## Background
A supplier of automation training equipment builds small table-top warehouses for colleges and for firms that try out fleet software. It needs a desktop-size, low-profile logistics mobile robot that drives under a shelf rack, lifts it and carries it elsewhere. The robot becomes part of the supplier's own kits, so it must suit the racks, tables and chargers already in use.

## Goals
- Carry 0.5 kg, rack included, centred on the robot, and hold it raised without power.
- Enter racks whose underside is 58 mm above the floor and whose legs stand 150 mm apart inside.
- Lift the rack's feet at least 10 mm clear, within 10 s.
- Turn on the spot within a 210 mm circle.
- Drive at 0.25 m/s or more with the load on level floor, and start on ramps of 2.5%, foot and crest included.
- Run for 3 hours at an average draw of 5 W.
- Read a 20 mm square code in the middle of the rack's underside, also while carrying it. Follow floor marks, take pictures of the way ahead, and show its state at the front and on one side.

## Constraints
- Mass up to 0.7 kg, since students pick it up.
- Dry, dusty classrooms. Fingers must not reach the lift's drive at any height.
- Racks snag and get overloaded. The lift must stall against them without damage.
- Charging from a 12 V adapter with a 5.5 × 2.1 mm barrel plug; programming over USB-C.
- Users change the battery without taking off the cover.
- 150 robots a year. The maker is a small builder of teaching machines: no injection tooling, though a simple hand-loaded tool is possible. One fitter assembles each robot with hand tools, and a lead in the wrong socket must do no harm.

---

## What racks and tables ask of the body
The platform must start below 58 mm and reach at least 68 mm. With the robot at its 0.7 kg limit and the full load, 1.2 kg or 11.8 N stands on the floor. The structure's worst case is a snagged rack, when the lift pushes with all it has.

The turning circle settles the outline. A plain rectangle of 131 × 180 mm sweeps 223 mm and fails. I cut each end back to two flat facets with a shallow bow between them, and put the axle in the middle. The sweep falls to 189 mm, measured over the rear switch.

## A lift with a hole through it
The code sits where a lift would normally push. A scissor or a central spindle blocks the view. Three small spindles leave the centre free, but they must be tied together and timed. I choose one large hollow screw. The code's diagonal is 28.3 mm, so the platform gets a 35 mm bore, and the reader looks up through a fixed guide tube inside it.

The platform's stem carries a 44 mm trapezoidal thread, two starts of 4 mm pitch. An acetal sleeve is the nut, and 2.5 turns raise the platform 20 mm. A 15-tooth brass pinion drives 115 teeth on the sleeve at module 0.8, 52 mm between centres. At 150 rpm the stroke takes 2.5 × 7.67 / 150 min = 7.7 s. A single start would need 15 s.

At its current limit the motor gives 0.0135 N m. With an overall efficiency of 0.125 when dry, that lifts 0.0135 × 7.67 × 0.125 × 2π / 0.008 = 10 N, against 5.6 N for load and platform. The lead angle is 3.5°, so friction above about 0.06 holds the load without a brake.

Two screw heads on the guide tube run in slots of the stem. They stop it turning and end the stroke at the top. At the bottom, two dogs on the sleeve meet screw heads sideways 0.2 mm past home, so the thread cannot wedge. A switch marks home and the motor's encoder counts from there.

## Hiding the thread
At full height the bare stem would show above the fixed ring. A smooth middle ring therefore rides up with the platform for the last 10 mm. A collar under the platform picks it up, and its own weight or the platform's rim takes it home. The sliding gaps are 0.25 mm a side.

## Load on balls, drive on springs
Two wheels under the platform with a trailing caster would be simplest. Nearly all the weight would then rest on the wheels, up to 5.9 N each, while the small gearmotors' bushes are rated for 5 N. A snagged rack would be far worse.

So four rigid ball casters carry the load, with the platform wholly between them. Each wheel hangs on a swinging bracket and is pressed down by two springs. They give 2 × 0.33 N/mm × 6.5 mm = 4.3 N at a 13.5 mm arm. At the tread, 31 mm out, that is 1.9 N, or about 2.1 N with the unit's own weight. Springs half as strong again would press with about 6 N together and lift an empty robot of about 0.5 kg off its casters.

For the suspension I take a 3% ramp, to leave a margin. With casters 50 mm ahead of the axle and 76.3 mm behind it, its crest asks for 0.03 × 50 × 76.3 / 126.3 = 0.9 mm. The wheels rise 1.0 mm and drop 1.3 mm.

Starting at 1 m/s² at the foot of the 2.5% ramp, with 1.2 kg and a ball drag of 0.1, takes 0.29 + 1.2 + 0.78 = 2.3 N. The tyres then press with about 4.0 N together, so they need a friction of 0.57; hence rubber. Each motor gives 0.024 N m of its rated 0.03.

## Fitting the layers under 51.3 mm
The wheel motors lie across the robot at axle height, 21 mm up. With its encoder each is 28.7 mm long, which leaves 1.3 mm to the thread, so a motor 2 mm longer does not fit. The lift support starts just above them at 26.3 mm, then come the thrust washer, the sleeve and the outer ring. The lift motor stands upright beside the sleeve. Two 18650 cells lie behind the axle and the main board lies ahead of it.

I leave out a turntable, so a rack turns with the robot.

## Making 150 a year without moulds
Base, shell, front frame, lift support, brackets and pivot blocks are sintered PA12. That allows bosses, ducts and undercut arches in one piece. Bores for casters and pins are reamed afterwards.

Sintered pieces scatter over long distances. Two pegs 101.6 mm apart therefore locate the lift support, one in a round socket and one in a slot that points at it. The support alone locates both the outer ring and the motor plate, so it sets the gear mesh.

Rings, sleeve, hubs and guide tube are turned, mostly in acetal. The platform is PA12, which takes the glue of its rubber facing. Plates, window and deck are laser-cut. Only the tyre needs a mould, a simple two-part one.

Gearmotors, casters, cells, camera, display, code reader, switches and sockets are bought.

## Leads that survive a wrong plug
All leads end in keyed plugs at the boards. On the main board, plugs of one size have supply and ground on the same pins. The floor sensors' lead has seven ways for six cores at both ends: a six-way plug would enter a motor's socket, and a six-way socket would take a motor's lead. Three bought units have their leads soldered on. The home switch's two-way socket would take a lamp's lead, the code reader's four-way socket the display's, and the camera's eight pins have no key. Of display and code reader it is the reader, because the display's lead is plugged in last, through the open shell. Swapped motor plugs turn the wrong motor, and can give the lift the wheels' higher current limit. The code reader's lead leaves through a gate in the platform's stem, under a fixed roof; no other lead enters a moving ring. Only the display's lead joins shell and base, with a loop long enough to lay the shell aside.

## Building and opening it
Casters, floor sensors and cell holder go into the base from below. Drives, boards and the lift follow from above, and the rings are screwed on from below. Then come the front and the shell. The wheels go on after the shell, because its arches close in beneath them. Four screws open the battery hatch in the belly.

## Check against the brief
- **Payload:** met by calculation, 10 N against 5.6 N. **Holding without power:** to be tested with the thread greased.
- **Entering racks:** met, 51.3 mm high under 58 mm, and 132.5 mm wide from the display's screws to the opposite wheel cap, between legs 150 mm apart.
- **Lift:** met, 71.3 mm raised, so the feet clear by 13.3 mm. About 8.4 s under load, by calculation.
- **Turning circle:** met, 189 mm of the 210 mm allowed.
- **Speed:** about 0.30 m/s loaded, by calculation; to be tested.
- **Ramps:** the travel suffices, as a 2.5% crest asks for 0.76 mm of the 1.0 mm. Grip is the weak spot, since dust on the tyres may take the friction below 0.57; to be tested. If they slip, the start must be gentler: at 0.5 m/s², (0.29 + 0.6 + 0.78) / 4.0 = 0.42 is enough.
- **Running time:** 5 W × 3 h = 15 Wh. Two 2.5 Ah cells hold 18.5 Wh; to be tested.
- **Code:** the opening suffices: where the guide tube's 26 mm bore ends, the view of a code 58 mm up is about 14 mm wide; reading range to be tested. Dust can fall down the open bore onto the reader, so the guide tube needs a clear pane, which isn't in the model yet.
- **Floor marks, pictures and state:** three floor sensors, a camera, two corner lights and a side display are fitted; to be tested in use.
- **Mass:** estimated at 0.5 to 0.6 kg; to be weighed.
- **Fingers:** met for the drive. From above, the widest ways in are the stem's 4 mm slots. The rims, however, close from about 8 mm as the lift lowers and can nip a fingertip. Once the lift has come loose from any stop or snag, the controller therefore holds the motor's current on the way down just above what lowering takes, and reverses at a stall; the nip left with a greased thread has to be measured.
- **Snagged rack:** with the lift motor limited to 0.027 N m, grease might raise the stall force to an estimated 70 N. Centred, that would put 21 N on each front caster, rated for 30 N; a snag at the platform's edge could exceed the rating. Backing off a stall, which is allowed twice the limit, would put 0.054 N m / 6 mm = 9 N on the pinion's teeth, while the lift motor's bushes are rated for 5 N. The limit is therefore half of that, 0.0135 N m: greased, the worst-placed snag puts about 0.7 × 35 = 25 N on one caster, and backing off 0.027 N m / 6 mm = 4.5 N on the teeth. At their 20° pressure angle the bushes bear 4.5 / cos 20° = 4.8 N, so their wear still has to be tested, and the greased stall force measured. Dry, 10 N remain for the 5.6 N, so a dusty thread has to be tried. At 35 N the base may sag about 0.25 mm, a quarter of the wheels' upward travel; to be tested.
- **Charging and programming:** the 5.5 × 2.1 mm and USB-C sockets are fitted; to be tested. **Battery change:** met, through the hatch.
- **Making:** met for tooling, with the tyre's hand-loaded mould as the only one. Assembly by one fitter with hand tools has to be tried on the first robot.
- **Wrong plugs:** met on the power board, where no two plugs are alike, and for supply and ground on the main board by the pin layout; to be tested. Still open are swapped motors: a lift motor plugged in there as a wheel escapes its lower limit and gives 0.032 N m, greased about 83 N, or up to 58 N on one caster. The first start must therefore try each motor at the lift's limit, a routine still to be written. Met at the far ends by the number of ways: the motors' sockets have six, the floor sensors' seven, the display's four and the lamps' two, so no lead from the main board fits another kind of unit.

design.py (build123d, millimetres) builds the pieces and their assembly, and ends with product, the parts list, where each made piece names the folder of its shop programs. Its other words: bodies: what moves as one, the first standing still; joins: how the copies of a body hold; joints: a tree, each at 0 in the pose drawn; stops: copies that meet at the end of a range; couples: gears, screws, belts and cables; followers: pushed along until they touch; rolls: how it runs on the floor; springs: their two ends; cables: drawn only; order: each copy with the way it comes from, and how far; show: about six seconds of the product at work; along: threaded on before the wire is fixed; carries: the load of its use; yearly: how many are made in a year; spec: the ratings, loads, sizes and flows of such a product; drives: what moves each axis; tools: tool points with their payload. Part 1 of 3:

FILE: design.py
"""Low-profile logistics robot, desktop size: two drive wheels and a telescoping ring lift. The nose points to -y."""
from math import acos, asin, atan2, copysign, cos, degrees, pi, radians, sin, sqrt, tan

from build123d import *


# ---- Body: straight sides, and at each end two flat facets with a bow between them
HALF_W, CORNER_Y = 65, 63
CREASE_X, CREASE_Y, NOSE_Y = 37, 83, 89.5  # the tail repeats the nose
BELLY_Z, SKIRT_Z, BROW_Z, SHOULDER_Z, DECK_Z = 3, 8, 37.1, 38.5, 49.5
SLOPE_RUN, SKIRT_PROUD, EDGE_R, POST_W, SEAM = 19.7, 0.5, 0.5, 1.7, 0.3
WALL, RIM_W, SHEET_T = 2, 3.7, 2
FLOOR_Z = BELLY_Z + WALL
FACET_A = atan2(CREASE_Y - CORNER_Y, HALF_W - CREASE_X)
BOW_R = (CREASE_X**2 + (NOSE_Y - CREASE_Y) ** 2) / (2 * (NOSE_Y - CREASE_Y))


def both(*points):
    """The points and their mirror images across the middle of the robot."""
    return [(side * x, y) for x, y in points for side in (1, -1)]


def fourfold(*points):
    return both(*points, *[(x, -y) for x, y in points])


def moved(points, at):
    return [(x + at[0], y + at[1]) for x, y in points]


def polar(r, angle):
    return r * cos(radians(angle)), r * sin(radians(angle))


# ---- Deck
DECK_RIM_END, DECK_RIM_SIDE, DECK_GAP = 3, 3.6, 0.5
DECK_SCREWS = fourfold((59, 13.5), (59, 39.5), (34, 57), (12.5, 64))
LEDGE_W, DECK_BOSS_D, DECK_BOSS_Z = 5, 4.6, 42.7
LEDGE_Z = DECK_Z - SHEET_T

# ---- Screw holes
CLEAR_16, CLEAR_2, CLEAR_25, BORE_25 = 1.8, 2.3, 2.9, 5.2  # clearance holes and counterbore
PILOT_16, PILOT_22, BOSS_D = 1.25, 1.7, 5.5  # for thread-forming screws
SINK_16, SINK_M16, SINK_2 = 2.4, 3, 4.5  # countersinks of the deck screws, of ISO 7046 M1.6 and of ISO 10642 M2 heads
INSERT_2, INSERT_25, INSERT_L, SHORT_INSERT_L, INSERT_BOSS_D = 3, 3.5, 4, 3, 7  # holes for heat-set inserts
SHELL_SCREWS = both((59.5, -45), (59.5, 58.5), (36.5, 77.3))
FRAME_SCREWS = both((30, -78))
HEAD_SEAT_Z = 5.7  # counterbores under shell and front frame

# ---- Wheels
WHEEL_R, WHEEL_X, WHEEL_W, ARCH_R, CAP_D = 21, 62, 8, 22, 26.5
NOTCHES, NOTCH_R, NOTCH_DEPTH, SHOULDER_R = 14, 6, 1, 3.2
TREAD_RIB, WELL_X, FENDER_T = 2, 57.3, 1.5
LINER_R, ARCH_LIP, WELL_DROP = 22.6, 1, 0.8  # room for the wheel's travel, behind the arch's lip and in the skirt
HUB_D, HUB_NECK_D, HUB_STEP, HUB_FACE, HUB_BACK = 32, 25, 0.8, 3, -3.5  # from the wheel's middle
CAP_T, SPIGOT_D, CAP_GRIP, SPIGOT_END, GRUB_Z, GRUB_L = 1.1, 10, 0.08, -7.2, -5.2, 4  # the cap's spigot is the wheel's metal core
TYRE_STRETCH = 0.025  # the share by which the tyre's bores are moulded under size

# ---- Gearmotors: 12 mm "N20" size, 3 mm D-shaft, two M1.6 holes in the face
MOTOR_W, MOTOR_H, GEARBOX_L, MOTOR_L, MOTOR_HOLES, MOTOR_BOSS_D = 12, 10, 9, 24, 9, 4
SHAFT_D, SHAFT_FLAT, SHAFT_L, FLAT_START, SHAFT_PLAY, FACE_TAP = 3, 1, 9, 2, 0.04, 2.1
ENCODER_SOCKET = Pos(0, -8.5, -20)  # its mouth
MOTOR_X, PAD_Z, PLATE_T = 52, 10, 1.5
SHAFT_END = MOTOR_X + SHAFT_L - WHEEL_X  # from the wheel's middle; the floor of the cap's bore stops on it
SPIGOT_L = HUB_FACE - SPIGOT_END

# ---- Rings
RING_Z, OUTER_R, MIDDLE_R, INNER_R, BORE_R = 51.3, 54, 41.7, 30.2, 17.5
RING_GAP, RING_CHAMFER, OUTER_CHAMFER = 0.3, 0.5, 1.6
STAGE = 10  # stroke of each ring against the one around it

# ---- Telescope: the platform is the screw; its collar picks up the middle ring after one stage, and its rim pushes it home again
FACING_T, FACING_INSET = 1, 0.3  # rubber on the load face, flush with the other rings
HEAD_R, RIM_T, SLIDE_PLAY, RIM_GAP = 29, 1, 0.25, 0.6  # the platform's head under its rim
BARREL_R, MIDDLE_BORE_R, MIDDLE_Z, LAND_Z, LIP_T = 40.2, 38.4, 34, 49.5, 1.5  # middle ring
FACING_Z = RING_Z - FACING_T
LIP_Z = FACING_Z - RIM_T - RIM_GAP - LIP_T
HEAD_Z = LIP_Z - STAGE
COLLAR_R, COLLAR_BORE_R, COLLAR_T, COLLAR_TAP, TAP_RELIEF_D = 30.8, 22.4, 1, 5, 2.4
# The heads of the collar's two screws meet two dogs on the sleeve sideways, so the thread never wedges at the bottom; either start of the thread serves.
DOG_R, DOG_ANGLES, DOG_OUTER_R, DOG_TOP, DOG_SPAN, DOG_CUTTER_D, M2_HEAD_D = 25.6, (90, 270), 28, 35.5, 14, 10, 3.8
COLLAR_SCREWS = [polar(DOG_R, a) for a in DOG_ANGLES]
OVERRUN = 0.2  # from home down to the dogs

# ---- Lift thread: 30 degree trapezoidal, 44 x 8 (P4), with 0.35 of backlash
PITCH, FLANK, GROOVE_TIP, GROOVE_PAST, LEAD_IN = 4, 15, 1.5, 1.25, 1  # the groove's floor lies GROOVE_PAST beyond the pitch line
STEM_THREAD_R, STEM_STARTS = 21, 2  # pitch radius
STEM_LEAD = PITCH * STEM_STARTS
STEM_Z, STEM_THREAD_Z = 6.5, HEAD_Z - 1.5 * PITCH  # inner ring
KEY_SCREW_Z, KEY_SEAT_R, KEY_SEAT_W, SLOT_W, SLOT_SPARE = 32, 17.15, 6, 4, 1  # two screw heads key the inner ring and stop it at the top
GUIDE_R, GUIDE_BORE_R, GUIDE_FOOT_R, GUIDE_FOOT_Z, GUIDE_TOP = 17.35, 13, 11, 12, 42.5
WAIST_R, WAIST_Z, WAIST_TOP, GUIDE_MOUTH_R, GUIDE_MOUTH_Z = 14.8, 14, 25.5, 15.3, 35.5  # the tube is thinned where it neither guides nor is tapped
GUIDE_SCREWS, GUIDE_TAP, GUIDE_SEAT_H = [polar(13.8, 90 + 120 * k) for k in range(3)], 5, 1
GATE_W, GATE_Z = 14, 11.7  # the opening for home switch and reader lead

# ---- Lift drive
MODULE, PINION_TEETH, SLEEVE_TEETH, SHIFT, BACKLASH = 0.8, 15, 115, 0.3, 0.1
GEAR_Z, GEAR_TOP, PINION_Z, PINION_W, PINION_HUB_D = 41.2, 45.6, 41, 4.7, 5.2
SLEEVE_R, SLEEVE_BORE_R, SLEEVE_Z, SLEEVE_TOP = 44.3, 42.5, 31.8, 47.8
NUT_R, NUT_Z, SLEEVE_FLOOR_T = 25, 26.5, 1.5
SUPPORT_Z, ARM_Z, SUPPORT_R, ARM_W, RIB_Z, FLOOR_RIB_R = 26.3, 28.3, 34, 9, 30.8, 24.5
WASHER_R, WASHER_BORE_R, TAB_R, TAB_W = 29.5, 25.4, 32, 5  # thrust washer, with two tabs that keep it still
WASHER_Z = SLEEVE_Z - SHEET_T
RETAINER_Z, PILOT_Z, PILOT_PLAY, FOOT_R, FOOT_Z, GUARD_T = 48.2, 46.2, 0.15, 47.3, 40.5, 1.5  # underside of the outer ring
FOOT_CUTTER_D, FOOT_HALF_A, FOOT_TAP, WINDOW_HALF_A = 10, 9.5, 7.8, 3  # reliefs between its four feet, and the pinion's window
COLUMN_R, COLUMN_A, COLUMN_D, POST_D, LIFT_SEAT_Z = 50.8, 22.5, 6.8, 8, 22.5
POST_FOOT_D, BEAM_Y, BEAM_Z = 12, 23.5, 13
COLUMNS = fourfold(polar(COLUMN_R, COLUMN_A))
PEG_D, PLATE_PEG_D, PEG_H, PEG_PLAY, SOCKET_DEPTH = 4.6, 2.4, 1.2, 0.2, 1.5  # pegs that locate support, outer ring and motor plate
PEGGED = COLUMNS[1:]  # one column has no peg and its foot no socket, so the outer ring sits one way only
SUPPORT_PEGS = [COLUMNS[-1], COLUMNS[0]]  # two posts of the base, on a diagonal, locate the support
LONG_RUN, SHORT_RUN = 0.5, 0.2  # how far a peg's slot runs each way: in the support, and in motor plate and pivot blocks
LIFT_MOTOR_A, LIFT_MOTOR_Z, PLATE_HOLES, PLATE_PEG_HOLES = 222, 37.5, both((11, -5)), both((9.5, -1))  # the screws lie clear of the outer ring
LIFT_MOTOR_R = MODULE * (PINION_TEETH + SLEEVE_TEETH) / 2
LIFT_MOTOR = Rot(0, 0, LIFT_MOTOR_A) * Pos(LIFT_MOTOR_R, 0, LIFT_MOTOR_Z) * Rot(0, 0, 90)
PLATE_SCREWS, PLATE_PEGS = ([tuple((LIFT_MOTOR * Pos(*hole)).position)[:2] for hole in holes] for holes in (PLATE_HOLES, PLATE_PEG_HOLES))
PINION_HUB_L = PINION_Z - LIFT_MOTOR_Z - FLAT_START
EYE_X, EYE_Z, EYE_D, EYE_SLIT = 53.3, 33, 3.2, 1.4  # cable eyes on the columns
BEAM_W = 4  # between the posts of one side
GIRDER_T, GIRDER_TOP, GIRDER_ENDS = 1.4, 25, [(54, -46.5, 11), (50, 62, 8)]  # from the posts toward the casters: x, y and height of their low ends

# ---- Casters: four rigid ball units carry the load and all the lift's force, and keep the body level. The platform lies wholly between them.
CASTERS = both((47, -50), (19, 76.3))
CASTER_BALL, CASTER_D, CASTER_FLANGE_D, CASTER_FLANGE_T, CASTER_TOP = 10, 13, 17, 1, 11
CASTER_PRESS, CASTER_WALL = 0.1, 1.5  # each is pressed into the base from below, up to its flange
CASTER_SEAT_Z = FLOOR_Z + CASTER_FLANGE_T

# ---- Suspension: each motor bracket swings on a pin, and two springs press its tyre on the floor with 2.1 N, whatever the load.
# With the tyre's pull, a motor's shaft carries under 3 N. The wheel rises 1 mm and drops 1.3 mm; the crest and the foot of a 3% ramp take 0.9 mm.
PIVOT_X, PIVOT_Z, BUMP, DROOP = 31, 8, 1.8, 2.4  # BUMP and DROOP in degrees
PIN_D, PIN_L, PIN_PRESS, PIN_PLAY, KNUCKLE_R, END_PLAY = 2, 18, 0.05, 0.1, 2.5, 0.2
BLOCK_X, BLOCK_FOOT_L, BLOCK_FOOT_W, BLOCK_FOOT_H = 37, 5.6, 22, 4.5  # the pivot block's foot
BLOCK_SCREWS, BLOCK_PEGS = fourfold((BLOCK_X, 3.5)), fourfold((BLOCK_X, 8.5))
FACE_T, CHEEK_T, CHEEK_TOP, CRADLE_Z, BRACKET_TOP = 2.3, 1.6, 22, 14.4, 27
SPRING_X, SPRING_Y, SPRING_Z, SPRING_L = 44.5, 11.1, 12.5, 11
SPRING_D, SPRING_WIRE, SPRING_COILS, SPRING_FREE = 6, 0.5, 10, 17.5
SPRING_POST_D, EAR_R, EAR_RIM, SPRING_SCREW_L, SPRING_WASHER_D = 4.4, 4, 0.5, 8, 7
STOP_BAR_W, STOP_BAR_T = 4.6, 2.4  # the lift support's bar over each bracket
SPRINGS = [(side * SPRING_X, y) for side in (1, -1) for y in (SPRING_Y, -SPRING_Y)]
CHEEK_Y, FACE_X = MOTOR_W / 2 + END_PLAY, MOTOR_X + FACE_T
# The bracket's underside comes down on the edge of the base's beam, and its top rises against the bar.
BRACKET_Z = PIVOT_Z + (PAD_Z - PIVOT_Z) * cos(radians(DROOP)) + (COLUMNS[0][0] + BEAM_W / 2 - PIVOT_X) * sin(radians(DROOP))
STOP_BAR_Z = PIVOT_Z + (BRACKET_TOP - PIVOT_Z) * cos(radians(BUMP)) + (FACE_X - PIVOT_X) * sin(radians(BUMP))

# ---- Battery: two 18650 cells, in a holder that hangs from a bridge and opens toward the hatch
CELL_D, CELL_L, CELL_PITCH, CELL_H = 18.4, 65, 19.2, 10.7
HOLDER_L, HOLDER_W, HOLDER_H, BATTERY_Y, TRAY_L, TRAY_W = 77, 41, 14, 44.7, 93, 42
TRAY_HOLES, HOLDER_HOLES, BRIDGE_W, BRIDGE_T = fourfold((42.5, 12)), both((20, 0)), 11, 2.5
HOLDER_Z = FLOOR_Z + SEAM + CELL_D / 2 + CELL_H
BRIDGE_Z = HOLDER_Z + BRIDGE_T

# ---- Front: lights, window and camera; a light's sizes run along its facet from the corner
LIGHT_FOOT, LIGHT_KNEE, LIGHT_END, LIGHT_ARM_Z, LIGHT_END_R, LIGHT_CORNER_R, PANE_GAP = 4.9, 7.6, 33.3, 31, 4, 0.4, 0.2
CREASE_R, BOW_HALF_A = 3, 18.2  # the window's hot bends
CAMERA_Z, POCKET_W, POCKET_TOP, LENS_Y, HOOD, HOOD_R, LENS_D = 16, 25, 25, -85.5, 12.6, 4, 10
HOOD_RIM, LENS_RING_D, LENS_GLASS_D = 0.5, 6.8, 3
CAMERA_Y, CAMERA_W, CAMERA_H, CAMERA_HOLES, MODULE_T = -77.5, 34, 24, 29, 1.2  # the board of a 2 MP SPI camera module
LAMP_SIZE, LAMP_S, LAMP_TOP, LAMP_DEPTH, CHAMBER_W, CHAMBER_T = 27, 3.1, 35.7, 9, 5.6, 1.1
LAMP_HOLES, LAMP_PLUG = [(12, 22.5), (22.5, 12)], (10, 10)
FACET = Plane((HALF_W, -CORNER_Y, 0), x_dir=(-cos(FACET_A), -sin(FACET_A), 0), z_dir=(-sin(FACET_A), cos(FACET_A), 0))

DISPLAY_Y, DISPLAY_Z, BEZEL_W, BEZEL_H, SCREEN_H = 40.5, 23.5, 25, 28.5, 15.5
SCREEN_W = 22
DISPLAY_HOLES, BEZEL_T, BEZEL_X = fourfold((10.35, 11.5)), 1, 64.1
DISPLAY_W, DISPLAY_H, GLASS_H, GLASS_T, COVER_T = 24.7, 27, 16.9, 1.7, 1.5
DISPLAY_SOCKET = Pos(0, 9.5, -5.2) * Rot(180, 0, 0)
DISPLAY_X = HALF_W - COVER_T - GLASS_T
SIDE = Plane((0, DISPLAY_Y, DISPLAY_Z), x_dir=(0, 1, 0), z_dir=(1, 0, 0))

# ---- Two panels of the base fill notches in the rear facets, so that switch and sockets are wired before the shell goes on
PANEL_S, PANEL_W, PANEL_TOP, GUSSET_T, GUSSET_D = 16.5, 20, 35.5, 1.6, 8
ROCKER_Z, ROCKER_W, ROCKER_H, JACK_Z, JACK_D, USB_Z, USB_W, USB_H, USB_L = 23, 19, 12.7, 27.5, 8, 14, 13.4, 6, 12
PANEL_X, PANEL_Y = HALF_W - PANEL_S * cos(FACET_A), CORNER_Y + PANEL_S * sin(FACET_A)
PANELS = [Plane((s * PANEL_X, PANEL_Y, 0), x_dir=(0, 0, 1), z_dir=(s * sin(FACET_A), cos(FACET_A), 0)) for s in (1, -1)]  # x is the height
JACK, USB, ROCKER = (panel.shift_origin(panel.origin + (0, 0, z)) for panel, z in ((PANELS[0], JACK_Z), (PANELS[0], USB_Z), (PANELS[1], ROCKER_Z)))

# ---- Boards: size, middle and holes; each plug is reference: (family, pins, x, y, turn). All plugs stand outside the outer ring, open from above.
MAIN_SIZE, MAIN_AT, MAIN_HOLES = (65, 42, 1.2), (3.5, -47, 17), both((29, -17.5))  # its rear edge slides into two clips
BACK_ROW, FRONT_ROW = -11, -17.5
# Plugs of one size have their supply and ground on the same pins; for that, J6 and J9 each have one way more than their leads have cores.
MAIN_PLUGS = {
    "J1": ("XH", 4, -24.5, BACK_ROW + 0.5, 0), "J2": ("SH", 6, 23, BACK_ROW, 0), "J3": ("SH", 6, -2, BACK_ROW, 0), "J4": ("SH", 6, -12.3, BACK_ROW, 0),
    "J5": ("SH", 8, -13.3, FRONT_ROW, 0), "J6": ("SH", 7, -1.6, FRONT_ROW, 0), "J7": ("SH", 4, 15.3, FRONT_ROW, 0), "J8": ("SH", 4, 7.2, BACK_ROW, 0),
    "J9": ("SH", 3, 14.6, BACK_ROW, 0), "J10": ("SH", 2, 22.5, FRONT_ROW, 0), "J11": ("SH", 2, -22.5, FRONT_ROW, 0), "J12": ("SH", 3, 7.6, FRONT_ROW, 0)}
BUTTONS, BUTTON_H, PIN_HOLE_D = [(-28, 13), (-28, 5)], 2.5, 2  # reset and boot, under the main board, pressed with a pin through the belly
POWER_SIZE, POWER_AT, POWER_MIDDLE, POWER_HOLES = (64, 32, 1.6), (0, 66.5, BRIDGE_Z), (0, -5), both((28, 5))  # its front edge lies on the bridge
POWER_PLUGS = {"J1": ("XH", 3, 24, -6, 0), "J2": ("XH", 2, -19, 6, 0), "J3": ("PH", 2, 27, -16, 0), "J4": ("XH", 4, -24.5, -6, 0)}
SENSOR_H, SENSOR_RANGE, SENSOR_PITCH = 2, 3.2, 10  # GP2S700HCP: its lenses look best from 3 mm
FLOOR_SIZE, FLOOR_AT, FLOOR_HOLES, FLOOR_PLUG = (40, 11, 1), (0, -44, SENSOR_RANGE + SENSOR_H), both((16.5, 0)), (0, 0)  # in a window of the belly
LAMP_T, BOARD_R, BOARD_HOLE = 1.6, 1.5, 2.4
PLUG_SIZES = {"SH": (1, 3, 2.9, 4.25, 6.3), "PH": (2, 3.9, 4.5, 6, 8), "XH": (2.5, 4.9, 5.75, 7, 9.8)}  # JST pitch, added length, depth, header and mated height
NOSE_L, GRIP_L, PLUG_GRIP = 2.5, 2, 0.04  # of a lead's JST SH plug: what enters the socket, what stands out, and its tight fit
READER_D, READER_H, READER_HOLES, READER_LEAD = 21, 11, both((6, 0)), Pos(-3.2, -10.7, 3.3) * Rot(90, 0, 0)
HOME_X, HOME_Z, HOME_HOLES, HOME_LEAD = 3.2, 6.5, [(0, -28.5), (11, -28.5)], Pos(5.5, -31.5, 2.7) * Rot(90, 0, 0)  # its lead leaves away from the stem
PLUNGER_Y, PLUNGER_L, PLUNGER_PRESSED, PLUNGER_SPARE = -19, 3.8, 1.2, 0.8
FLOOR_SCREWS, FLOOR_SEAT_Z = moved(FLOOR_HOLES, FLOOR_AT), FLOOR_AT[2] + FLOOR_SIZE[2]
HOME_SCREWS = moved(HOME_HOLES, (HOME_X, 0))

# ---- Ways of the leads in the base
DUCT_X, DUCT_Y, DUCT_TOP, DUCT_T = (-6.5, -0.2), (-13.2, -27), 11, 1  # takes the reader's lead through the stem's gate
MOTOR_LEAD_X, MOTOR_EYE_Y, ENCODER_Z = 37.2, -15, WHEEL_R + ENCODER_SOCKET.position.Y
LOW_EYE_Y, LOW_Z, LOW_X = -61, 12, {"floor": 1.4, "reader": 14.4, "home": 22.5}  # three leads pass under the main board
FENCE_X, FENCE_Y, FENCE_TOP = 56.5, (25, 53.5), 22  # keeps the loop of the display's lead from the shell's seam


# ================================================================ sketches that several pieces share
def plan(z, grow=0, back=0, side=None):
    """The body's outline at height z: grown all round (the sides by their own amount), both ends moved back."""
    nx, ny = sin(FACET_A), cos(FACET_A)
    x = HALF_W + (grow if side is None else side)
    facet = nx * HALF_W + ny * (CORNER_Y - back) + grow
    centre, r = NOSE_Y - back - BOW_R, BOW_R + grow
    out = facet - ny * centre
    along = sqrt(r * r - out * out)
    y, kx, ky = (facet - nx * x) / ny, out * nx - along * ny, centre + out * ny + along * nx
    with BuildSketch(Plane.XY.offset(z)) as outline:
        with BuildLine():
            for s in (1, -1):
                Polyline((-s * kx, -s * ky), (-s * x, -s * y), (-s * x, s * y), (-s * kx, s * ky))
                ThreePointArc((-s * kx, s * ky), (0, s * (centre + r)), (s * kx, s * ky))
        make_face()
    return outline.sketch


def level(z):
    return z if isinstance(z, Plane) else Plane.XY.offset(z)


def discs(points, d, z=0):
    with BuildSketch(level(z)) as circles:
        with Locations(points):
            Circle(d / 2)
    return circles.sketch


def pads(points, w, h, z=0, r=0):
    with BuildSketch(level(z)) as rectangles:
        with Locations(points):
            RectangleRounded(w, h, r) if r else Rectangle(w, h)
    return rectangles.sketch


def figure(points, z=0):
    area = sum(a[0] * b[1] - a[1] * b[0] for a, b in zip(points, [*points[1:], points[0]]))
    with BuildSketch(level(z)) as polygon:
        Polygon(*(points if area > 0 else points[::-1]), align=None)
    return polygon.sketch


def section(points):
    """A turned piece's half section, as (radius, height)."""
    return figure(points, Plane.XZ)


def bar(a, b, w, z=0):
    with BuildSketch(level(z)) as slot:
        SlotCenterPoint(((a[0] + b[0]) / 2, (a[1] + b[1]) / 2), b, w)
    return slot.sketch


def pegs(points, d, z):
    """Locating pegs, each with a lead-in."""
    with BuildPart(mode=Mode.PRIVATE) as standing:
        extrude(discs(points, d, z), PEG_H)
        chamfer(standing.edges().group_by(Axis.Z)[-1], 0.3)
    return standing.part


def hole_and_slot(points, d, run, z=0):
    """Seats for a pair of pegs: a round one, and a slot that points at it and takes up the scatter of their distance."""
    (x0, y0), (x1, y1) = points
    with BuildSketch(level(z)) as seats:
        with Locations((x0, y0)):
            Circle(d / 2)
        with Locations((x1, y1)):
            SlotCenterToCenter(2 * run, d, rotation=degrees(atan2(y1 - y0, x1 - x0)))
    return seats.sketch


def arc_slots(r, spans, d, z):
    """What a cutter of diameter d sweeps at radius r, between each pair of angles."""
    with BuildSketch(level(z)) as slots:
        for a, b in spans:
            SlotArc(Edge.make_circle(r, start_angle=a, end_angle=b), d)
    return slots.sketch


def hexagon(across_flats, z=0):
    with BuildSketch(level(z)) as socket:
        RegularPolygon(across_flats / 2, 6, major_radius=False)
    return socket.sketch


def d_shape(z, play):
    """The hole for a gearmotor's shaft, its flat toward +y."""
    with BuildSketch(level(z)) as shaft:
        Circle((SHAFT_D + play) / 2)
        with Locations((0, SHAFT_FLAT + play / 2)):
            Rectangle(SHAFT_D, SHAFT_D, align=(Align.CENTER, Align.MIN), mode=Mode.SUBTRACT)
    return shaft.sketch


def tip_radius(teeth, shift):
    return MODULE * (teeth / 2 + 1 + shift)


def gear(teeth, shift, z):
    """Involute teeth of 20 degrees, one of them on +x."""
    pressure = radians(20)
    base, tip = MODULE * teeth / 2 * cos(pressure), tip_radius(teeth, shift)
    root = tip - 2.25 * MODULE

    def half(r):
        roll = acos(min(base / r, 1))
        return degrees((pi / 2 + 2 * shift * tan(pressure) - BACKLASH / MODULE) / teeth + tan(pressure) - pressure - tan(roll) + roll)

    radii, step = (max(base, root), (max(base, root) + tip) / 2, tip), 360 / teeth
    with BuildLine() as tooth:
        ThreePointArc(*[polar(r, -half(r)) for r in radii])
        Line(polar(tip, -half(tip)), polar(tip, half(tip)))
        ThreePointArc(*[polar(r, half(r)) for r in radii[::-1]])
        gap = [polar(root, half(root)), polar(root, step - half(root))]
        Polyline(*([polar(base, half(base)), *gap, polar(base, step - half(base))] if base > root else gap))
    edges = tooth.edges()
    return Face(Wire([Pos(0, 0, z) * Rot(0, 0, k * step) * edge for k in range(teeth) for edge in edges]))


def grooves(pitch_r, lead, z0, z1, inside=False):
    """The turns of a right-hand trapezoidal groove from z0 to z1. Nut and screw lie half a pitch apart."""
    way, depth = (1 if inside else -1), 2 * GROOVE_PAST + 0.1
    floor, mouth = pitch_r + way * GROOVE_PAST, GROOVE_TIP / 2 + depth * tan(radians(FLANK))
    profile = section([(floor, -GROOVE_TIP / 2), (floor, GROOVE_TIP / 2), (floor - way * depth, mouth), (floor - way * depth, -mouth)])
    turn = Solid.sweep(profile.face(), Wire([Edge.make_helix(lead, lead, pitch_r)]), is_frenet=True)
    starts = [PITCH * (k + 0.5 * inside) for k in range(int(RING_Z // PITCH))]
    return [Pos(0, 0, z) * turn for z in starts if z0 - lead - mouth < z < z1 + mouth]


def eyes(places, w, h):
    """Open cable eyes round the places (x, y, z): blocks w wide, which reach h below the lead, with a slit on top."""
    with BuildPart(mode=Mode.PRIVATE) as blocks:
        for x, y, z in places:
            face = Plane.XZ.offset(-y)
            extrude(pads([(x, z + (3 - h) / 2)], w, 3 + h, face, 1), 1.25, both=True)
            extrude(discs([(x, z)], EYE_D, face), 1.25, both=True, mode=Mode.SUBTRACT)
            extrude(pads([(x, z + 2)], EYE_SLIT, 4, face), 1.25, both=True, mode=Mode.SUBTRACT)
    return blocks.part


def plug_nose(pins, place, grip=0):
    """The keyed outline of a JST SH plug, and of its socket's mouth."""
    with BuildSketch(Plane(place)) as outline:
        Rectangle(pins + 1 + grip, 2)
        with Locations((0, 1)):
            Rectangle(1, 0.8, mode=Mode.SUBTRACT)
    return outline.sketch


def light(z, grow=0):
    """The L of a corner light, drawn in its facet."""
    s0, top = POST_W + SEAM - grow, BROW_Z - SEAM + grow
    with BuildSketch(level(z)) as outline:
        Polygon((s0, SKIRT_Z - grow), (LIGHT_FOOT + grow, SKIRT_Z - grow), (LIGHT_KNEE + grow, LIGHT_ARM_Z - grow),
                (LIGHT_END + grow, LIGHT_ARM_Z - grow), (LIGHT_END + grow, top), (s0, top), align=None)
        fillet(outline.vertices().group_by(Axis.X)[-1].sort_by(Axis.Y)[0], LIGHT_END_R + grow)
    return outline.sketch


def across(x):
    """The plane square to the axle, with y along its x and height along its y."""
    return Plane.YZ.offset(x)


# ================================================================ body
def make_shell():
    ceiling = LEDGE_Z - WALL
    with BuildPart() as shell:
        extrude(plan(SKIRT_Z), SHOULDER_Z - SKIRT_Z, dir=(0, 0, 1))
        loft([plan(SHOULDER_Z), plan(DECK_Z, back=SLOPE_RUN)], ruled=True)
        fillet([e for e in shell.edges() if e.center().Z > SKIRT_Z + 1], EDGE_R)
        # hollow, with the deck's recess and ledge
        eaves = BROW_Z + 0.3
        extrude(plan(SKIRT_Z, -WALL), eaves - SKIRT_Z, dir=(0, 0, 1), mode=Mode.SUBTRACT)
        loft([plan(eaves, -WALL), plan(ceiling, -WALL, SLOPE_RUN * (ceiling - eaves) / (DECK_Z - SHOULDER_Z))], ruled=True, mode=Mode.SUBTRACT)
        extrude(plan(LEDGE_Z, -DECK_RIM_END, SLOPE_RUN, -DECK_RIM_SIDE), SHEET_T, dir=(0, 0, 1), mode=Mode.SUBTRACT)
        extrude(plan(ceiling, -DECK_RIM_END - LEDGE_W, SLOPE_RUN, -DECK_RIM_SIDE - LEDGE_W), WALL, dir=(0, 0, 1), mode=Mode.SUBTRACT)
        extrude(discs(DECK_SCREWS, DECK_BOSS_D, DECK_BOSS_Z), LEDGE_Z - DECK_BOSS_Z)
        extrude(discs(DECK_SCREWS, PILOT_16, DECK_BOSS_Z), LEDGE_Z - DECK_BOSS_Z, mode=Mode.SUBTRACT)
        # opening for window and lights
        outside, inside = (FACET.from_local_coords((POST_W, 0, d)) for d in (-1, 2 * WALL))
        edge = [(inside.X, inside.Y), (outside.X, outside.Y), (outside.X, -NOSE_Y - 1)]
        with BuildPart(mode=Mode.SUBTRACT) as opening:
            extrude(figure(edge + [(-x, y) for x, y in edge[::-1]], SKIRT_Z), BROW_Z - SKIRT_Z)
            fillet([e for e in opening.edges().group_by(Axis.Z)[-1] if e.length < 3 * WALL], LIGHT_CORNER_R + SEAM)
        # wheel arches and their liners
        for side in (1, -1):
            extrude(discs([(0, WHEEL_R)], 2 * (LINER_R + FENDER_T), across(side * WELL_X)), side * (HALF_W - WALL - WELL_X))
            extrude(discs([(0, WHEEL_R)], 2 * LINER_R, across(side * WELL_X)), side * (HALF_W - ARCH_LIP - WELL_X), mode=Mode.SUBTRACT)
            extrude(discs([(0, WHEEL_R)], 2 * ARCH_R, across(side * WELL_X)), side * (HALF_W - WELL_X), mode=Mode.SUBTRACT)
        split(bisect_by=Plane.XY.offset(SKIRT_Z), keep=Keep.TOP)
        # webs that prop the ledge on the liners, where the deck is narrowest
        crown = WHEEL_R + LINER_R + FENDER_T / 2
        extrude(pads(both(((WELL_X + HALF_W - WALL) / 2, 0)), HALF_W - WALL - WELL_X, 8, crown), ceiling - crown)
        # bosses for the base's screws
        extrude(discs(SHELL_SCREWS, INSERT_BOSS_D + 1, SKIRT_Z), 2 * INSERT_L)
        extrude(discs(SHELL_SCREWS, INSERT_25, SKIRT_Z), INSERT_L, mode=Mode.SUBTRACT)
        extrude(discs(SHELL_SCREWS, CLEAR_25, SKIRT_Z), 2 * INSERT_L, mode=Mode.SUBTRACT)
        # seats of display and bezel
        extrude(pads([(0, 0)], BEZEL_W, BEZEL_H, SIDE.offset(DISPLAY_X)), HALF_W - WALL - DISPLAY_X)
        extrude(pads([(0, 0)], BEZEL_W + 2 * SEAM, BEZEL_H + 2 * SEAM, SIDE.offset(BEZEL_X), 0.6), BEZEL_T, mode=Mode.SUBTRACT)
        extrude(pads([(0, 0)], BEZEL_W + 2 * SEAM, GLASS_H + 1, SIDE.offset(DISPLAY_X)), HALF_W - DISPLAY_X, mode=Mode.SUBTRACT)
        extrude(discs(DISPLAY_HOLES, CLEAR_16 + 0.2, SIDE.offset(DISPLAY_X)), HALF_W - DISPLAY_X, mode=Mode.SUBTRACT)
        # notches for the base's two panels
        for panel in PANELS:
            extrude(pads([((PANEL_TOP + SEAM) / 2, 0)], PANEL_TOP + SEAM, PANEL_W + 2 * SEAM, panel, 1 + SEAM), -WALL, mode=Mode.SUBTRACT)
    return shell.part


def make_base():
    tray_screws, from_below = moved(TRAY_HOLES, (0, BATTERY_Y)), SHELL_SCREWS + FRAME_SCREWS
    clips = moved(both((MAIN_HOLES[0][0], MAIN_SIZE[1] / 2)), MAIN_AT)
    with BuildPart() as base:
        extrude(plan(BELLY_Z, SKIRT_PROUD), SKIRT_Z - BELLY_Z, dir=(0, 0, 1))
        fillet(base.edges().filter_by(Axis.Z), EDGE_R)
        chamfer(base.edges().group_by(Axis.Z)[0] + base.edges().group_by(Axis.Z)[-1], 0.3)
        extrude(plan(FLOOR_Z, -RIM_W), SKIRT_Z - FLOOR_Z, dir=(0, 0, 1), mode=Mode.SUBTRACT)
        # lips that locate the shell
        extrude(pads(both((HALF_W - RIM_W + 0.7, -31)), 1.4, 12, SKIRT_Z), 1.5)
        extrude(pads([(0, NOSE_Y - RIM_W + 0.5)], 16, 1.4, SKIRT_Z), 1.5)
        # wheel wells, each with a notch for the key to the wheel's set screw
        extrude(pads(both(((WELL_X + HALF_W) / 2 - FENDER_T, 0)), HALF_W - WELL_X, 2 * WHEEL_R - 2, FLOOR_Z), SKIRT_Z - FLOOR_Z)
        for side in (1, -1):
            extrude(discs([(0, WHEEL_R - WELL_DROP)], 2 * ARCH_R, across(side * WELL_X)), side * 2 * WHEEL_W, mode=Mode.SUBTRACT)
        fillet([e for e in base.edges().filter_by(GeomType.CIRCLE) if e.radius > WHEEL_R and abs(e.center().X) > HALF_W], EDGE_R)
        extrude(pads(both((WHEEL_X + GRUB_Z, 0)), 5, 5, BELLY_Z, 1), SKIRT_Z, mode=Mode.SUBTRACT)
        # pegs of the pivot blocks, and posts of the wheel springs
        add(pegs(BLOCK_PEGS, PLATE_PEG_D, FLOOR_Z))
        extrude(discs(SPRINGS, SPRING_POST_D, FLOOR_Z), SPRING_Z + SPRING_L - FLOOR_Z)
        chamfer(base.edges().group_by(Axis.Z)[-1], 0.3)
        extrude(discs(SPRINGS, PILOT_22, SPRING_Z + SPRING_L), -SPRING_SCREW_L - 0.5, mode=Mode.SUBTRACT)
        # posts of the lift, with pegs for its support, and ribs that carry the pull of the top stop
        for inner, post in zip(fourfold(polar(FLOOR_RIB_R, COLUMN_A)), COLUMNS):
            extrude(bar(inner, post, WALL, FLOOR_Z), PAD_Z - FLOOR_Z)
        # beams between the posts' wide feet: past the wheel wells, where they stop the motor brackets, and across the robot before the hatch
        extrude(discs(COLUMNS, POST_FOOT_D, FLOOR_Z), PAD_Z - FLOOR_Z)
        extrude(pads(both((COLUMNS[0][0], 0)), BEAM_W, 2 * COLUMNS[0][1], FLOOR_Z), PAD_Z - FLOOR_Z)
        extrude(pads([(0, BEAM_Y)], 2 * COLUMNS[0][0], WALL, FLOOR_Z), BEAM_Z - FLOOR_Z)
        extrude(discs(COLUMNS, POST_D, FLOOR_Z), SUPPORT_Z - FLOOR_Z)
        # tapered girders, which lead the lift's force from the posts to the casters
        for x, y, high in GIRDER_ENDS:
            for side in (1, -1):
                root = Vector(side * (COLUMNS[0][0] + (POST_D - GIRDER_T) / 2 - SEAM), copysign(COLUMNS[0][1], y))
                run = Vector(side * x, y) - root
                web = Plane(root, x_dir=run, z_dir=run.cross(Vector(0, 0, 1)))
                extrude(figure([(0, FLOOR_Z), (run.length, FLOOR_Z), (run.length, high), (POST_D / 2, GIRDER_TOP), (0, GIRDER_TOP)], web), GIRDER_T / 2, both=True)
        add(pegs(SUPPORT_PEGS, PEG_D, SUPPORT_Z))
        extrude(discs(COLUMNS, CLEAR_25, BELLY_Z), ARM_Z, mode=Mode.SUBTRACT)
        extrude(discs(COLUMNS, BORE_25, BELLY_Z), LIFT_SEAT_Z - BELLY_Z, mode=Mode.SUBTRACT)
        # screws from below into shell and front frame
        extrude(discs(from_below, POST_D, FLOOR_Z), SKIRT_Z - FLOOR_Z)
        extrude(discs(from_below, CLEAR_25, BELLY_Z), SKIRT_Z - BELLY_Z, mode=Mode.SUBTRACT)
        extrude(discs(from_below, BORE_25, BELLY_Z), HEAD_SEAT_Z - BELLY_Z, mode=Mode.SUBTRACT)
        # panels, with their gussets and the cut-outs for a 19 x 13 rocker switch, an M8 charge socket and a snap-in USB-C socket
        for panel in PANELS:
            extrude(pads([((FLOOR_Z + PANEL_TOP) / 2, 0)], PANEL_TOP - FLOOR_Z, PANEL_W, panel, 1), -WALL)
            for side in (1, -1):
                edge = Plane(panel.from_local_coords((0, side * (PANEL_W - GUSSET_T) / 2, 0)), x_dir=(0, 0, 1), z_dir=panel.y_dir)
                extrude(figure([(FLOOR_Z, WALL), (FLOOR_Z, WALL + GUSSET_D), (PANEL_TOP - 2 * WALL, WALL)], edge), GUSSET_T / 2, both=True)
        extrude(pads([(0, 0)], ROCKER_W + 0.3, ROCKER_H + 0.3, ROCKER), -WALL, mode=Mode.SUBTRACT)
        extrude(discs([(0, 0)], JACK_D + 0.4, JACK), -WALL, mode=Mode.SUBTRACT)
        extrude(pads([(0, 0)], USB_H + 0.3, USB_W + 0.3, USB), -WALL, mode=Mode.SUBTRACT)
        # battery hatch in a stiffening frame, under the bridge that carries the cell holder
        extrude(pads([(0, BATTERY_Y)], HOLDER_L + 1 + 2 * WALL, BRIDGE_W, FLOOR_Z), BRIDGE_Z - FLOOR_Z)
        extrude(pads([(0, BATTERY_Y)], TRAY_L + 8, TRAY_W + 2.4, FLOOR_Z, 3), SKIRT_Z - FLOOR_Z)
        extrude(discs(tray_screws, INSERT_BOSS_D - 0.6, FLOOR_Z), INSERT_L + 2)
        extrude(pads([(0, BATTERY_Y)], TRAY_L + 2 * SEAM, TRAY_W + 2 * SEAM, BELLY_Z, 2.2), SHEET_T, mode=Mode.SUBTRACT)
        extrude(pads([(0, BATTERY_Y)], HOLDER_L + 1, HOLDER_W + 0.8, FLOOR_Z), HOLDER_Z - FLOOR_Z, mode=Mode.SUBTRACT)
        with Locations(above(moved(HOLDER_HOLES, (0, BATTERY_Y)), BRIDGE_Z)):
            CounterSinkHole(CLEAR_2 / 2, SINK_2 / 2, BRIDGE_T, 90)
        extrude(discs(tray_screws, INSERT_2, FLOOR_Z), INSERT_L, mode=Mode.SUBTRACT)
        extrude(discs(tray_screws, CLEAR_2, FLOOR_Z), INSERT_L + 2, mode=Mode.SUBTRACT)
        # posts of the boards and the home switch
        for holes, at in ((MAIN_HOLES, MAIN_AT), (POWER_HOLES, POWER_AT)):
            extrude(discs(moved(holes, at), BOSS_D, FLOOR_Z), at[2] - FLOOR_Z)
            extrude(discs(moved(holes, at), PILOT_22, at[2]), -6.5, mode=Mode.SUBTRACT)
        extrude(pads(moved(clips, (0, -0.5)), BOSS_D, 5, FLOOR_Z), MAIN_AT[2] - FLOOR_Z)
        extrude(pads(clips, BOSS_D, 4, MAIN_AT[2]), MAIN_SIZE[2] + WALL)
        extrude(pads(moved(clips, (0, SEAM - 2)), BOSS_D, 4, MAIN_AT[2]), MAIN_SIZE[2] + SEAM, mode=Mode.SUBTRACT)
        extrude(pads(moved(POWER_HOLES, (0, POWER_AT[1] + 4)), 1.6, 4, FLOOR_Z), POWER_AT[2] - 1 - FLOOR_Z)
        extrude(discs(HOME_SCREWS, 2 * INSERT_2, FLOOR_Z), HOME_Z - FLOOR_Z)
        extrude(discs(HOME_SCREWS, INSERT_2, HOME_Z), -SHORT_INSERT_L, mode=Mode.SUBTRACT)
        extrude(discs(HOME_SCREWS, CLEAR_2, HOME_Z), -HOME_Z, mode=Mode.SUBTRACT)
        # caster seats: a pocket for the flange, and a reamed bore with a lead-in
        pocket_d, bore_d = CASTER_FLANGE_D + 2 * SEAM, CASTER_D - CASTER_PRESS
        extrude(discs(CASTERS, pocket_d + 2 * CASTER_WALL, FLOOR_Z), CASTER_FLANGE_T + CASTER_WALL)
        extrude(discs(CASTERS, bore_d + 2 * CASTER_WALL, FLOOR_Z), CASTER_TOP - FLOOR_Z)
        extrude(discs(CASTERS, pocket_d, BELLY_Z), CASTER_SEAT_Z - BELLY_Z, mode=Mode.SUBTRACT)
        with Locations(below(CASTERS, CASTER_SEAT_Z)):
            CounterSinkHole(bore_d / 2, bore_d / 2 + 0.4, CASTER_TOP - CASTER_SEAT_Z, 90)
        # seat that centres the guide tube, and the key in its gate, on which the home switch lies
        with BuildSketch(Plane.XY.offset(FLOOR_Z)):
            Circle(GUIDE_R + WALL)
            Circle(GUIDE_R + PEG_PLAY / 2, mode=Mode.SUBTRACT)
        extrude(amount=GUIDE_SEAT_H)
        extrude(pads([(0, -GUIDE_R)], GATE_W - 2 * PEG_PLAY, 9, FLOOR_Z, 1), HOME_Z - FLOOR_Z)
        # duct over the reader's lead, past the stem: the lead slips in from the side, which the home switch then shuts
        (x0, x1), roof = DUCT_X, DUCT_TOP - DUCT_T
        extrude(figure([(x0, FLOOR_Z), (x0 + DUCT_T, FLOOR_Z), (x0 + DUCT_T, roof), (x1, roof), (x1, DUCT_TOP), (x0, DUCT_TOP)], Plane.XZ.offset(-DUCT_Y[0])), DUCT_Y[0] - DUCT_Y[1])
        # eyes for the wheel motors' leads and for those under the main board, and the fence beside the display's loop
        add(eyes([(x, y, ENCODER_Z) for x, y in both((MOTOR_LEAD_X, MOTOR_EYE_Y))], EYE_D + 2.4, ENCODER_Z - FLOOR_Z + 1))
        add(eyes([(x, LOW_EYE_Y, LOW_Z) for x in LOW_X.values()], EYE_D + 2.4, LOW_Z - FLOOR_Z + 1))
        extrude(bar(*[(FENCE_X, y) for y in FENCE_Y], 1.2, FLOOR_Z), FENCE_TOP - FLOOR_Z)
        # ribs along the floor, and tubes that lead a pin to the reset and boot buttons
        extrude(pads(both((19, -44)), 1.6, 42, FLOOR_Z), 3)
        extrude(discs(moved(BUTTONS, MAIN_AT), PIN_HOLE_D + WALL, FLOOR_Z), MAIN_AT[2] - BUTTON_H - 1 - FLOOR_Z)
        extrude(discs(moved(BUTTONS, MAIN_AT), PIN_HOLE_D, BELLY_Z), MAIN_AT[2], mode=Mode.SUBTRACT)
        # framed window of the floor board, which is screwed in from below
        window_l, window_w = (size + 2 * SEAM for size in FLOOR_SIZE[:2])
        extrude(pads([FLOOR_AT[:2]], window_l + 2 * GUSSET_T, window_w + 2 * GUSSET_T, FLOOR_Z, 3), SKIRT_Z - FLOOR_Z)
        extrude(pads([FLOOR_AT[:2]], 2 * FLOOR_HOLES[0][0] - INSERT_BOSS_D, window_w, FLOOR_Z), SKIRT_Z - FLOOR_Z, mode=Mode.SUBTRACT)
        extrude(discs(FLOOR_SCREWS, INSERT_BOSS_D - 0.6, FLOOR_SEAT_Z), SHORT_INSERT_L + 1)
        extrude(pads([FLOOR_AT[:2]], window_l, window_w, BELLY_Z, BOARD_R), FLOOR_SEAT_Z - BELLY_Z, mode=Mode.SUBTRACT)
        extrude(discs(FLOOR_SCREWS, INSERT_2, FLOOR_SEAT_Z), SHORT_INSERT_L, mode=Mode.SUBTRACT)
        extrude(discs(FLOOR_SCREWS, CLEAR_2, FLOOR_SEAT_Z), SHORT_INSERT_L + 1, mode=Mode.SUBTRACT)
        # groove for the lower edge of the camera's board
        extrude(pads([(0, CAMERA_Y + MODULE_T / 2)], CAMERA_W + 1, MODULE_T + 1, CAMERA_Z - CAMERA_H / 2 - 0.2), WALL, mode=Mode.SUBTRACT)
        # screws of guide tube, code reader and pivot blocks
        with Locations(below(GUIDE_SCREWS + READER_HOLES + BLOCK_SCREWS, BELLY_Z)):
            CounterSinkHole(CLEAR_2 / 2, SINK_2 / 2, WALL, 90)
    return base.part


def make_deck():
    with BuildPart() as deck:
        extrude(plan(0, -DECK_RIM_END - SEAM, SLOPE_RUN, -DECK_RIM_SIDE - SEAM), SHEET_T, dir=(0, 0, 1))
        Hole(OUTER_R + DECK_GAP)
        with Locations([(x, y, SHEET_T) for x, y in DECK_SCREWS]):
            CounterSinkHole(CLEAR_16 / 2, SINK_16 / 2, counter_sink_angle=90)
    return deck.part


def make_bezel():
    with BuildPart() as bezel:
        extrude(pads([(0, 0)], BEZEL_W, BEZEL_H, r=0.5), BEZEL_T)
        extrude(pads([(0, 0)], SCREEN_W, SCREEN_H, r=0.5), BEZEL_T, mode=Mode.SUBTRACT)
        with Locations(DISPLAY_HOLES):
            Hole(CLEAR_16 / 2)
    return bezel.part


def make_display_cover():
    """Bonded to the display's glass, it fills the bezel's opening; no screw presses on either."""
    with BuildPart() as cover:
        extrude(pads([(0, 0)], SCREEN_W - 2 * SEAM, SCREEN_H - 2 * SEAM, r=0.4), COVER_T)
    return cover.part

def make_battery_tray():
    """Closes the hatch under the cells, and keeps them in their clips."""
    with BuildPart() as tray:
        extrude(pads([(0, 0)], TRAY_L, TRAY_W, r=2), SHEET_T)
        with Locations([(x, y, SHEET_T) for x, y in TRAY_HOLES]):
            CounterSinkHole(CLEAR_2 / 2, SINK_2 / 2, counter_sink_angle=90)
    return tray.part


# ================================================================ front
def window_line(depth):
    """Half of the window, so deep under its face: nose, end of the bow, corner of the crease, far end of the facet."""
    a, r = radians(BOW_HALF_A), BOW_R - depth
    bow = Vector(r * sin(a), BOW_R - NOSE_Y - r * cos(a))
    tangent, end = Vector(cos(a), sin(a)), FACET.from_local_coords((POST_W + SEAM, 0, depth))
    return Vector(0, depth - NOSE_Y), bow, bow + tangent * ((end - bow).dot(FACET.z_dir) / tangent.dot(FACET.z_dir)), end


def make_window():
    faces = [window_line(depth) for depth in (0, SHEET_T)]
    with BuildPart() as window:
        with BuildSketch(Plane.XY.offset(SKIRT_Z)):
            with BuildLine():
                for (nose, bow, crease, end), r in zip(faces, (CREASE_R + SHEET_T, CREASE_R)):
                    TangentArc(nose, bow, tangent=(1, 0))
                    FilletPolyline(bow, crease, end, radius=r)
                Line(faces[0][0], faces[1][0])
                Line(faces[0][-1], faces[1][-1])
            make_face()
        extrude(amount=BROW_Z - SEAM - SKIRT_Z, dir=(0, 0, 1))
        extrude(light(FACET, PANE_GAP), 2 * SHEET_T, both=True, mode=Mode.SUBTRACT)
        mirror(about=Plane.YZ)
    return window.part


def make_diffuser():
    with BuildPart() as diffuser:
        extrude(light(0), SHEET_T)
        fillet(diffuser.edges().filter_by(Axis.Z).group_by(Axis.X)[0].sort_by(Axis.Y)[-1], LIGHT_CORNER_R)
    return diffuser.part


def make_front_frame():
    """Backs the window, baffles the lamps and carries the camera. Its pocket is seen."""
    face, top = SHEET_T + 0.05, BROW_Z - SEAM
    lamp_screws = [(LAMP_S + u, LAMP_TOP - v) for u, v in LAMP_HOLES]

    def chamber(grow, depth):
        s0, s1, z0, z1 = LAMP_S - grow, LAMP_S + LAMP_SIZE - CHAMBER_T + grow, LAMP_TOP - LAMP_SIZE + CHAMBER_T - grow, LAMP_TOP + grow
        knee_s, knee_z = LAMP_S + CHAMBER_W + grow, LAMP_TOP - CHAMBER_W - grow
        return figure([(s0, z0), (knee_s, z0), (knee_s, knee_z), (s1, knee_z), (s1, z1), (s0, z1)], FACET.offset(depth))

    with BuildPart() as frame:
        extrude(plan(SKIRT_Z, -face), top - SKIRT_Z, dir=(0, 0, 1))
        extrude(plan(SKIRT_Z, -RIM_W), top - SKIRT_Z, dir=(0, 0, 1), mode=Mode.SUBTRACT)
        split(bisect_by=Plane.YZ, keep=Keep.TOP)
        split(bisect_by=Plane(FACET.from_local_coords((LAMP_S - CHAMBER_T, 0, 0)), z_dir=FACET.x_dir), keep=Keep.TOP)
        # light chamber and the lamp board's bosses
        extrude(chamber(CHAMBER_T, RIM_W), LAMP_DEPTH - RIM_W)
        extrude(discs(lamp_screws, DECK_BOSS_D, FACET.offset(RIM_W)), LAMP_DEPTH - RIM_W)
        extrude(chamber(0, RIM_W), LAMP_DEPTH - RIM_W, mode=Mode.SUBTRACT)
        extrude(light(FACET, -0.9), RIM_W, mode=Mode.SUBTRACT)
        extrude(discs(lamp_screws, PILOT_16, FACET.offset(LAMP_DEPTH)), -4.5, mode=Mode.SUBTRACT)
        # camera pocket
        back, reach = Plane.XZ.offset(-CAMERA_Y), NOSE_Y + CAMERA_Y - RIM_W
        extrude(figure([(0, CAMERA_Y), (CAMERA_W / 2, CAMERA_Y), (CAMERA_W / 2, CAMERA_Y - reach + 0.5), (0, CAMERA_Y - reach - 0.8)], SKIRT_Z), POCKET_TOP + 1.5 - SKIRT_Z)
        extrude(pads([(0, (SKIRT_Z + POCKET_TOP) / 2)], POCKET_W, POCKET_TOP - SKIRT_Z, back), NOSE_Y + CAMERA_Y, mode=Mode.SUBTRACT)
        extrude(discs([(CAMERA_HOLES / 2, CAMERA_Z)], PILOT_16, back), 5, mode=Mode.SUBTRACT)
        # foot
        extrude(discs(FRAME_SCREWS[:1], INSERT_BOSS_D + 0.6, SKIRT_Z), 2 * INSERT_L)
        extrude(discs(FRAME_SCREWS[:1], INSERT_25, SKIRT_Z), INSERT_L, mode=Mode.SUBTRACT)
        extrude(discs(FRAME_SCREWS[:1], CLEAR_25, SKIRT_Z), 2 * INSERT_L, mode=Mode.SUBTRACT)
        mirror(about=Plane.YZ)
    return frame.part


# ================================================================ wheels, whose z is the axle, pointing out of the robot, and their suspension
def make_tyre():
    half, hub_r, neck_r, cap_r = WHEEL_W / 2, HUB_D / 2 * (1 - TYRE_STRETCH), HUB_NECK_D / 2 * (1 - TYRE_STRETCH), CAP_D / 2 + 0.1
    with BuildPart() as tyre:
        with BuildSketch(Plane.XZ) as profile:
            Polygon((hub_r, -half), (WHEEL_R, -half), (WHEEL_R, half), (cap_r, half), (cap_r, HUB_FACE), (neck_r, HUB_FACE), (neck_r, HUB_STEP), (hub_r, HUB_STEP), align=None)
            fillet(profile.vertices().group_by(Axis.X)[-1], SHOULDER_R)
            fillet(profile.vertices().sort_by_distance((cap_r, half, 0))[0], 0.7)
        revolve()
        # notches in both shoulders, staggered
        for side, turn in ((1, 180 / NOTCHES), (-1, 0)):
            notches = [polar(WHEEL_R + NOTCH_R - NOTCH_DEPTH, 90 + turn + 360 * k / NOTCHES) for k in range(NOTCHES)]
            extrude(discs(notches, 2 * NOTCH_R, side * TREAD_RIB / 2), side * half, mode=Mode.SUBTRACT)
    return tyre.part


HUB_SECTION = [(SPIGOT_D / 2, HUB_BACK), (HUB_D / 2, HUB_BACK), (HUB_D / 2, HUB_STEP - 0.5), (HUB_D / 2 - 0.5, HUB_STEP), (HUB_NECK_D / 2, HUB_STEP),
               (HUB_NECK_D / 2, HUB_FACE - 0.4), (HUB_NECK_D / 2 - 0.4, HUB_FACE), (SPIGOT_D / 2 + 0.3, HUB_FACE), (SPIGOT_D / 2, HUB_FACE - 0.3)]


def make_hub():
    with BuildPart() as hub:
        revolve(section(HUB_SECTION))
    return hub.part


CORE_R, GRIP_R, GRIP_Z = SPIGOT_D / 2 - 0.1, (SPIGOT_D + CAP_GRIP) / 2, HUB_BACK - HUB_FACE
CAP_SECTION = [(0, -SPIGOT_L), (CORE_R - 0.3, -SPIGOT_L), (CORE_R, 0.3 - SPIGOT_L), (CORE_R, GRIP_Z), (GRIP_R, GRIP_Z + 0.5), (GRIP_R, 0),
               (CAP_D / 2, 0), (CAP_D / 2, CAP_T - 0.2), (CAP_D / 2 - 0.2, CAP_T), (0, CAP_T)]
SHAFT_BORE_R = (SHAFT_D + SHAFT_PLAY) / 2
CAP_BORE = [(SHAFT_BORE_R + 0.3, -SPIGOT_L), (SHAFT_BORE_R, 0.3 - SPIGOT_L), (SHAFT_BORE_R, SHAFT_END - HUB_FACE)]


def make_wheel_cap():
    """Its spigot runs through the hub, and holds the motor's shaft and the set screw in metal."""
    with BuildPart() as cap:
        revolve(section(CAP_SECTION))
        revolve(section([(0, -SPIGOT_L), *CAP_BORE, (0, SHAFT_END - HUB_FACE)]), mode=Mode.SUBTRACT)
        extrude(discs([(0, GRUB_Z - HUB_FACE)], 2, Plane.XZ), -SPIGOT_D, mode=Mode.SUBTRACT)  # set screw, on the shaft's flat
    return cap.part


def make_motor_bracket():
    """The wheel's swing arm, as it stands at +x: a cradle round the gearbox, on two legs. The encoder's lead passes under the arch of a cheek."""
    back, leg, arch, width = PIVOT_X - KNUCKLE_R, PIVOT_X + KNUCKLE_R, SPRING_X - EAR_R, 2 * (CHEEK_Y + CHEEK_T)
    inside, seat = Plane.XZ.offset(CHEEK_Y), [(SPRING_X, -SPRING_Y)]
    with BuildPart() as bracket:
        # one cheek, with its leg and the ear that seats a spring
        with BuildSketch(inside) as cheek:
            Polygon((back, CRADLE_Z), (arch, CRADLE_Z), (arch, BRACKET_Z), (MOTOR_X, BRACKET_Z), (MOTOR_X, CHEEK_TOP), (back, CHEEK_TOP), align=None)
            fillet(cheek.vertices().sort_by_distance((back, CHEEK_TOP, 0))[0], KNUCKLE_R)
        extrude(amount=CHEEK_T)
        extrude(bar((PIVOT_X, PIVOT_Z), (PIVOT_X, CHEEK_TOP - 2 * KNUCKLE_R), leg - back, inside), PIN_L / 2 - CHEEK_Y)
        extrude(discs([(PIVOT_X, PIVOT_Z)], PIN_D + PIN_PLAY, inside), PIN_L, mode=Mode.SUBTRACT)
        extrude(discs(seat, 2 * EAR_R, BRACKET_Z), SPRING_Z + EAR_RIM - BRACKET_Z)
        extrude(pads([(SPRING_X, -(SPRING_Y + CHEEK_Y) / 2)], 2 * EAR_R, SPRING_Y - CHEEK_Y, BRACKET_Z), SPRING_Z + EAR_RIM - BRACKET_Z)
        extrude(discs(seat, SPRING_D + 0.4, SPRING_Z), EAR_RIM, mode=Mode.SUBTRACT)
        extrude(bar(*moved(both((0.2, 0)), seat[0]), SPRING_POST_D + 2 * SEAM, BRACKET_Z), SPRING_Z - BRACKET_Z, mode=Mode.SUBTRACT)
        mirror(about=Plane.XZ)
        # floor and face of the cradle
        extrude(pads([((arch + MOTOR_X) / 2, 0)], MOTOR_X - arch, width, CRADLE_Z), WHEEL_R - MOTOR_H / 2 - END_PLAY - CRADLE_Z)
        extrude(pads([(0, (BRACKET_Z + BRACKET_TOP) / 2)], width, BRACKET_TOP - BRACKET_Z, across(MOTOR_X)), FACE_T)
        fillet(bracket.edges().filter_by(Axis.X).group_by(Axis.Z)[-1], KNUCKLE_R)
        extrude(discs([(0, WHEEL_R)], MOTOR_BOSS_D + 0.2, across(MOTOR_X)), FACE_T, mode=Mode.SUBTRACT)
        with Locations([Location(across(FACE_X)) * Pos(*hole) for hole in both((MOTOR_HOLES / 2, WHEEL_R))]):
            CounterSinkHole(CLEAR_16 / 2, SINK_M16 / 2, FACE_T, 90)
    return bracket.part


def make_pivot_block():
    """Holds the pin between the bracket's legs; it stands on two pegs of the base, at +x."""
    back, screws, sockets = PIVOT_X - KNUCKLE_R, *([(x, y) for x, y in points if x > 0] for points in (BLOCK_SCREWS, BLOCK_PEGS))
    with BuildPart() as block:
        extrude(pads([(PIVOT_X + 0.5, 0)], 2 * KNUCKLE_R + 1, MOTOR_W, FLOOR_Z), PIVOT_Z + KNUCKLE_R - FLOOR_Z)
        fillet(block.edges().filter_by(Axis.Y).sort_by_distance((back, 0, PIVOT_Z + KNUCKLE_R))[0], KNUCKLE_R)
        extrude(pads([(BLOCK_X, 0)], BLOCK_FOOT_L, BLOCK_FOOT_W, FLOOR_Z, 1), BLOCK_FOOT_H)
        extrude(discs([(PIVOT_X, PIVOT_Z)], PIN_D - PIN_PRESS, Plane.XZ), PIN_L, both=True, mode=Mode.SUBTRACT)
        extrude(discs(screws, PILOT_22, FLOOR_Z), BLOCK_FOOT_H, mode=Mode.SUBTRACT)
        extrude(hole_and_slot(sockets, PLATE_PEG_D + PEG_PLAY, SHORT_RUN, FLOOR_Z), SOCKET_DEPTH, mode=Mode.SUBTRACT)
    return block.part


def make_wheel_spring():
    with BuildPart() as spring:
        extrude(discs([(0, 0)], SPRING_D), SPRING_L)
        Hole(SPRING_D / 2 - SPRING_WIRE)
    return spring.part


# ================================================================ lift; heights are those over the floor, with the rings down
C = RING_CHAMFER
STEM_R, STEM_ROOT_R = STEM_THREAD_R + PITCH / 4, STEM_THREAD_R - GROOVE_PAST
STEM_NECK_R, NUT_BORE_R = STEM_ROOT_R - 0.1, STEM_THREAD_R - PITCH / 4
GEAR_R, PINION_R = tip_radius(SLEEVE_TEETH, -SHIFT), tip_radius(PINION_TEETH, SHIFT)
PILOT_R, SLEEVE_FLOOR_Z = SLEEVE_R + PILOT_PLAY, SLEEVE_Z + SLEEVE_FLOOR_T

OUTER_BORE_R, OUTER_LIP_R = MIDDLE_R + RING_GAP, BARREL_R + SLIDE_PLAY
OUTER_UNDERSIDE = [(FOOT_R, FOOT_Z), (FOOT_R, PILOT_Z), (PILOT_R + 0.3, PILOT_Z), (PILOT_R, PILOT_Z + 0.3), (PILOT_R, RETAINER_Z), (OUTER_LIP_R, RETAINER_Z)]
OUTER_BORE = [(OUTER_BORE_R + C, RING_Z), (OUTER_BORE_R, RING_Z - C), (OUTER_BORE_R, LAND_Z), (OUTER_LIP_R + 0.3, LAND_Z), (OUTER_LIP_R, LAND_Z - 0.3)]
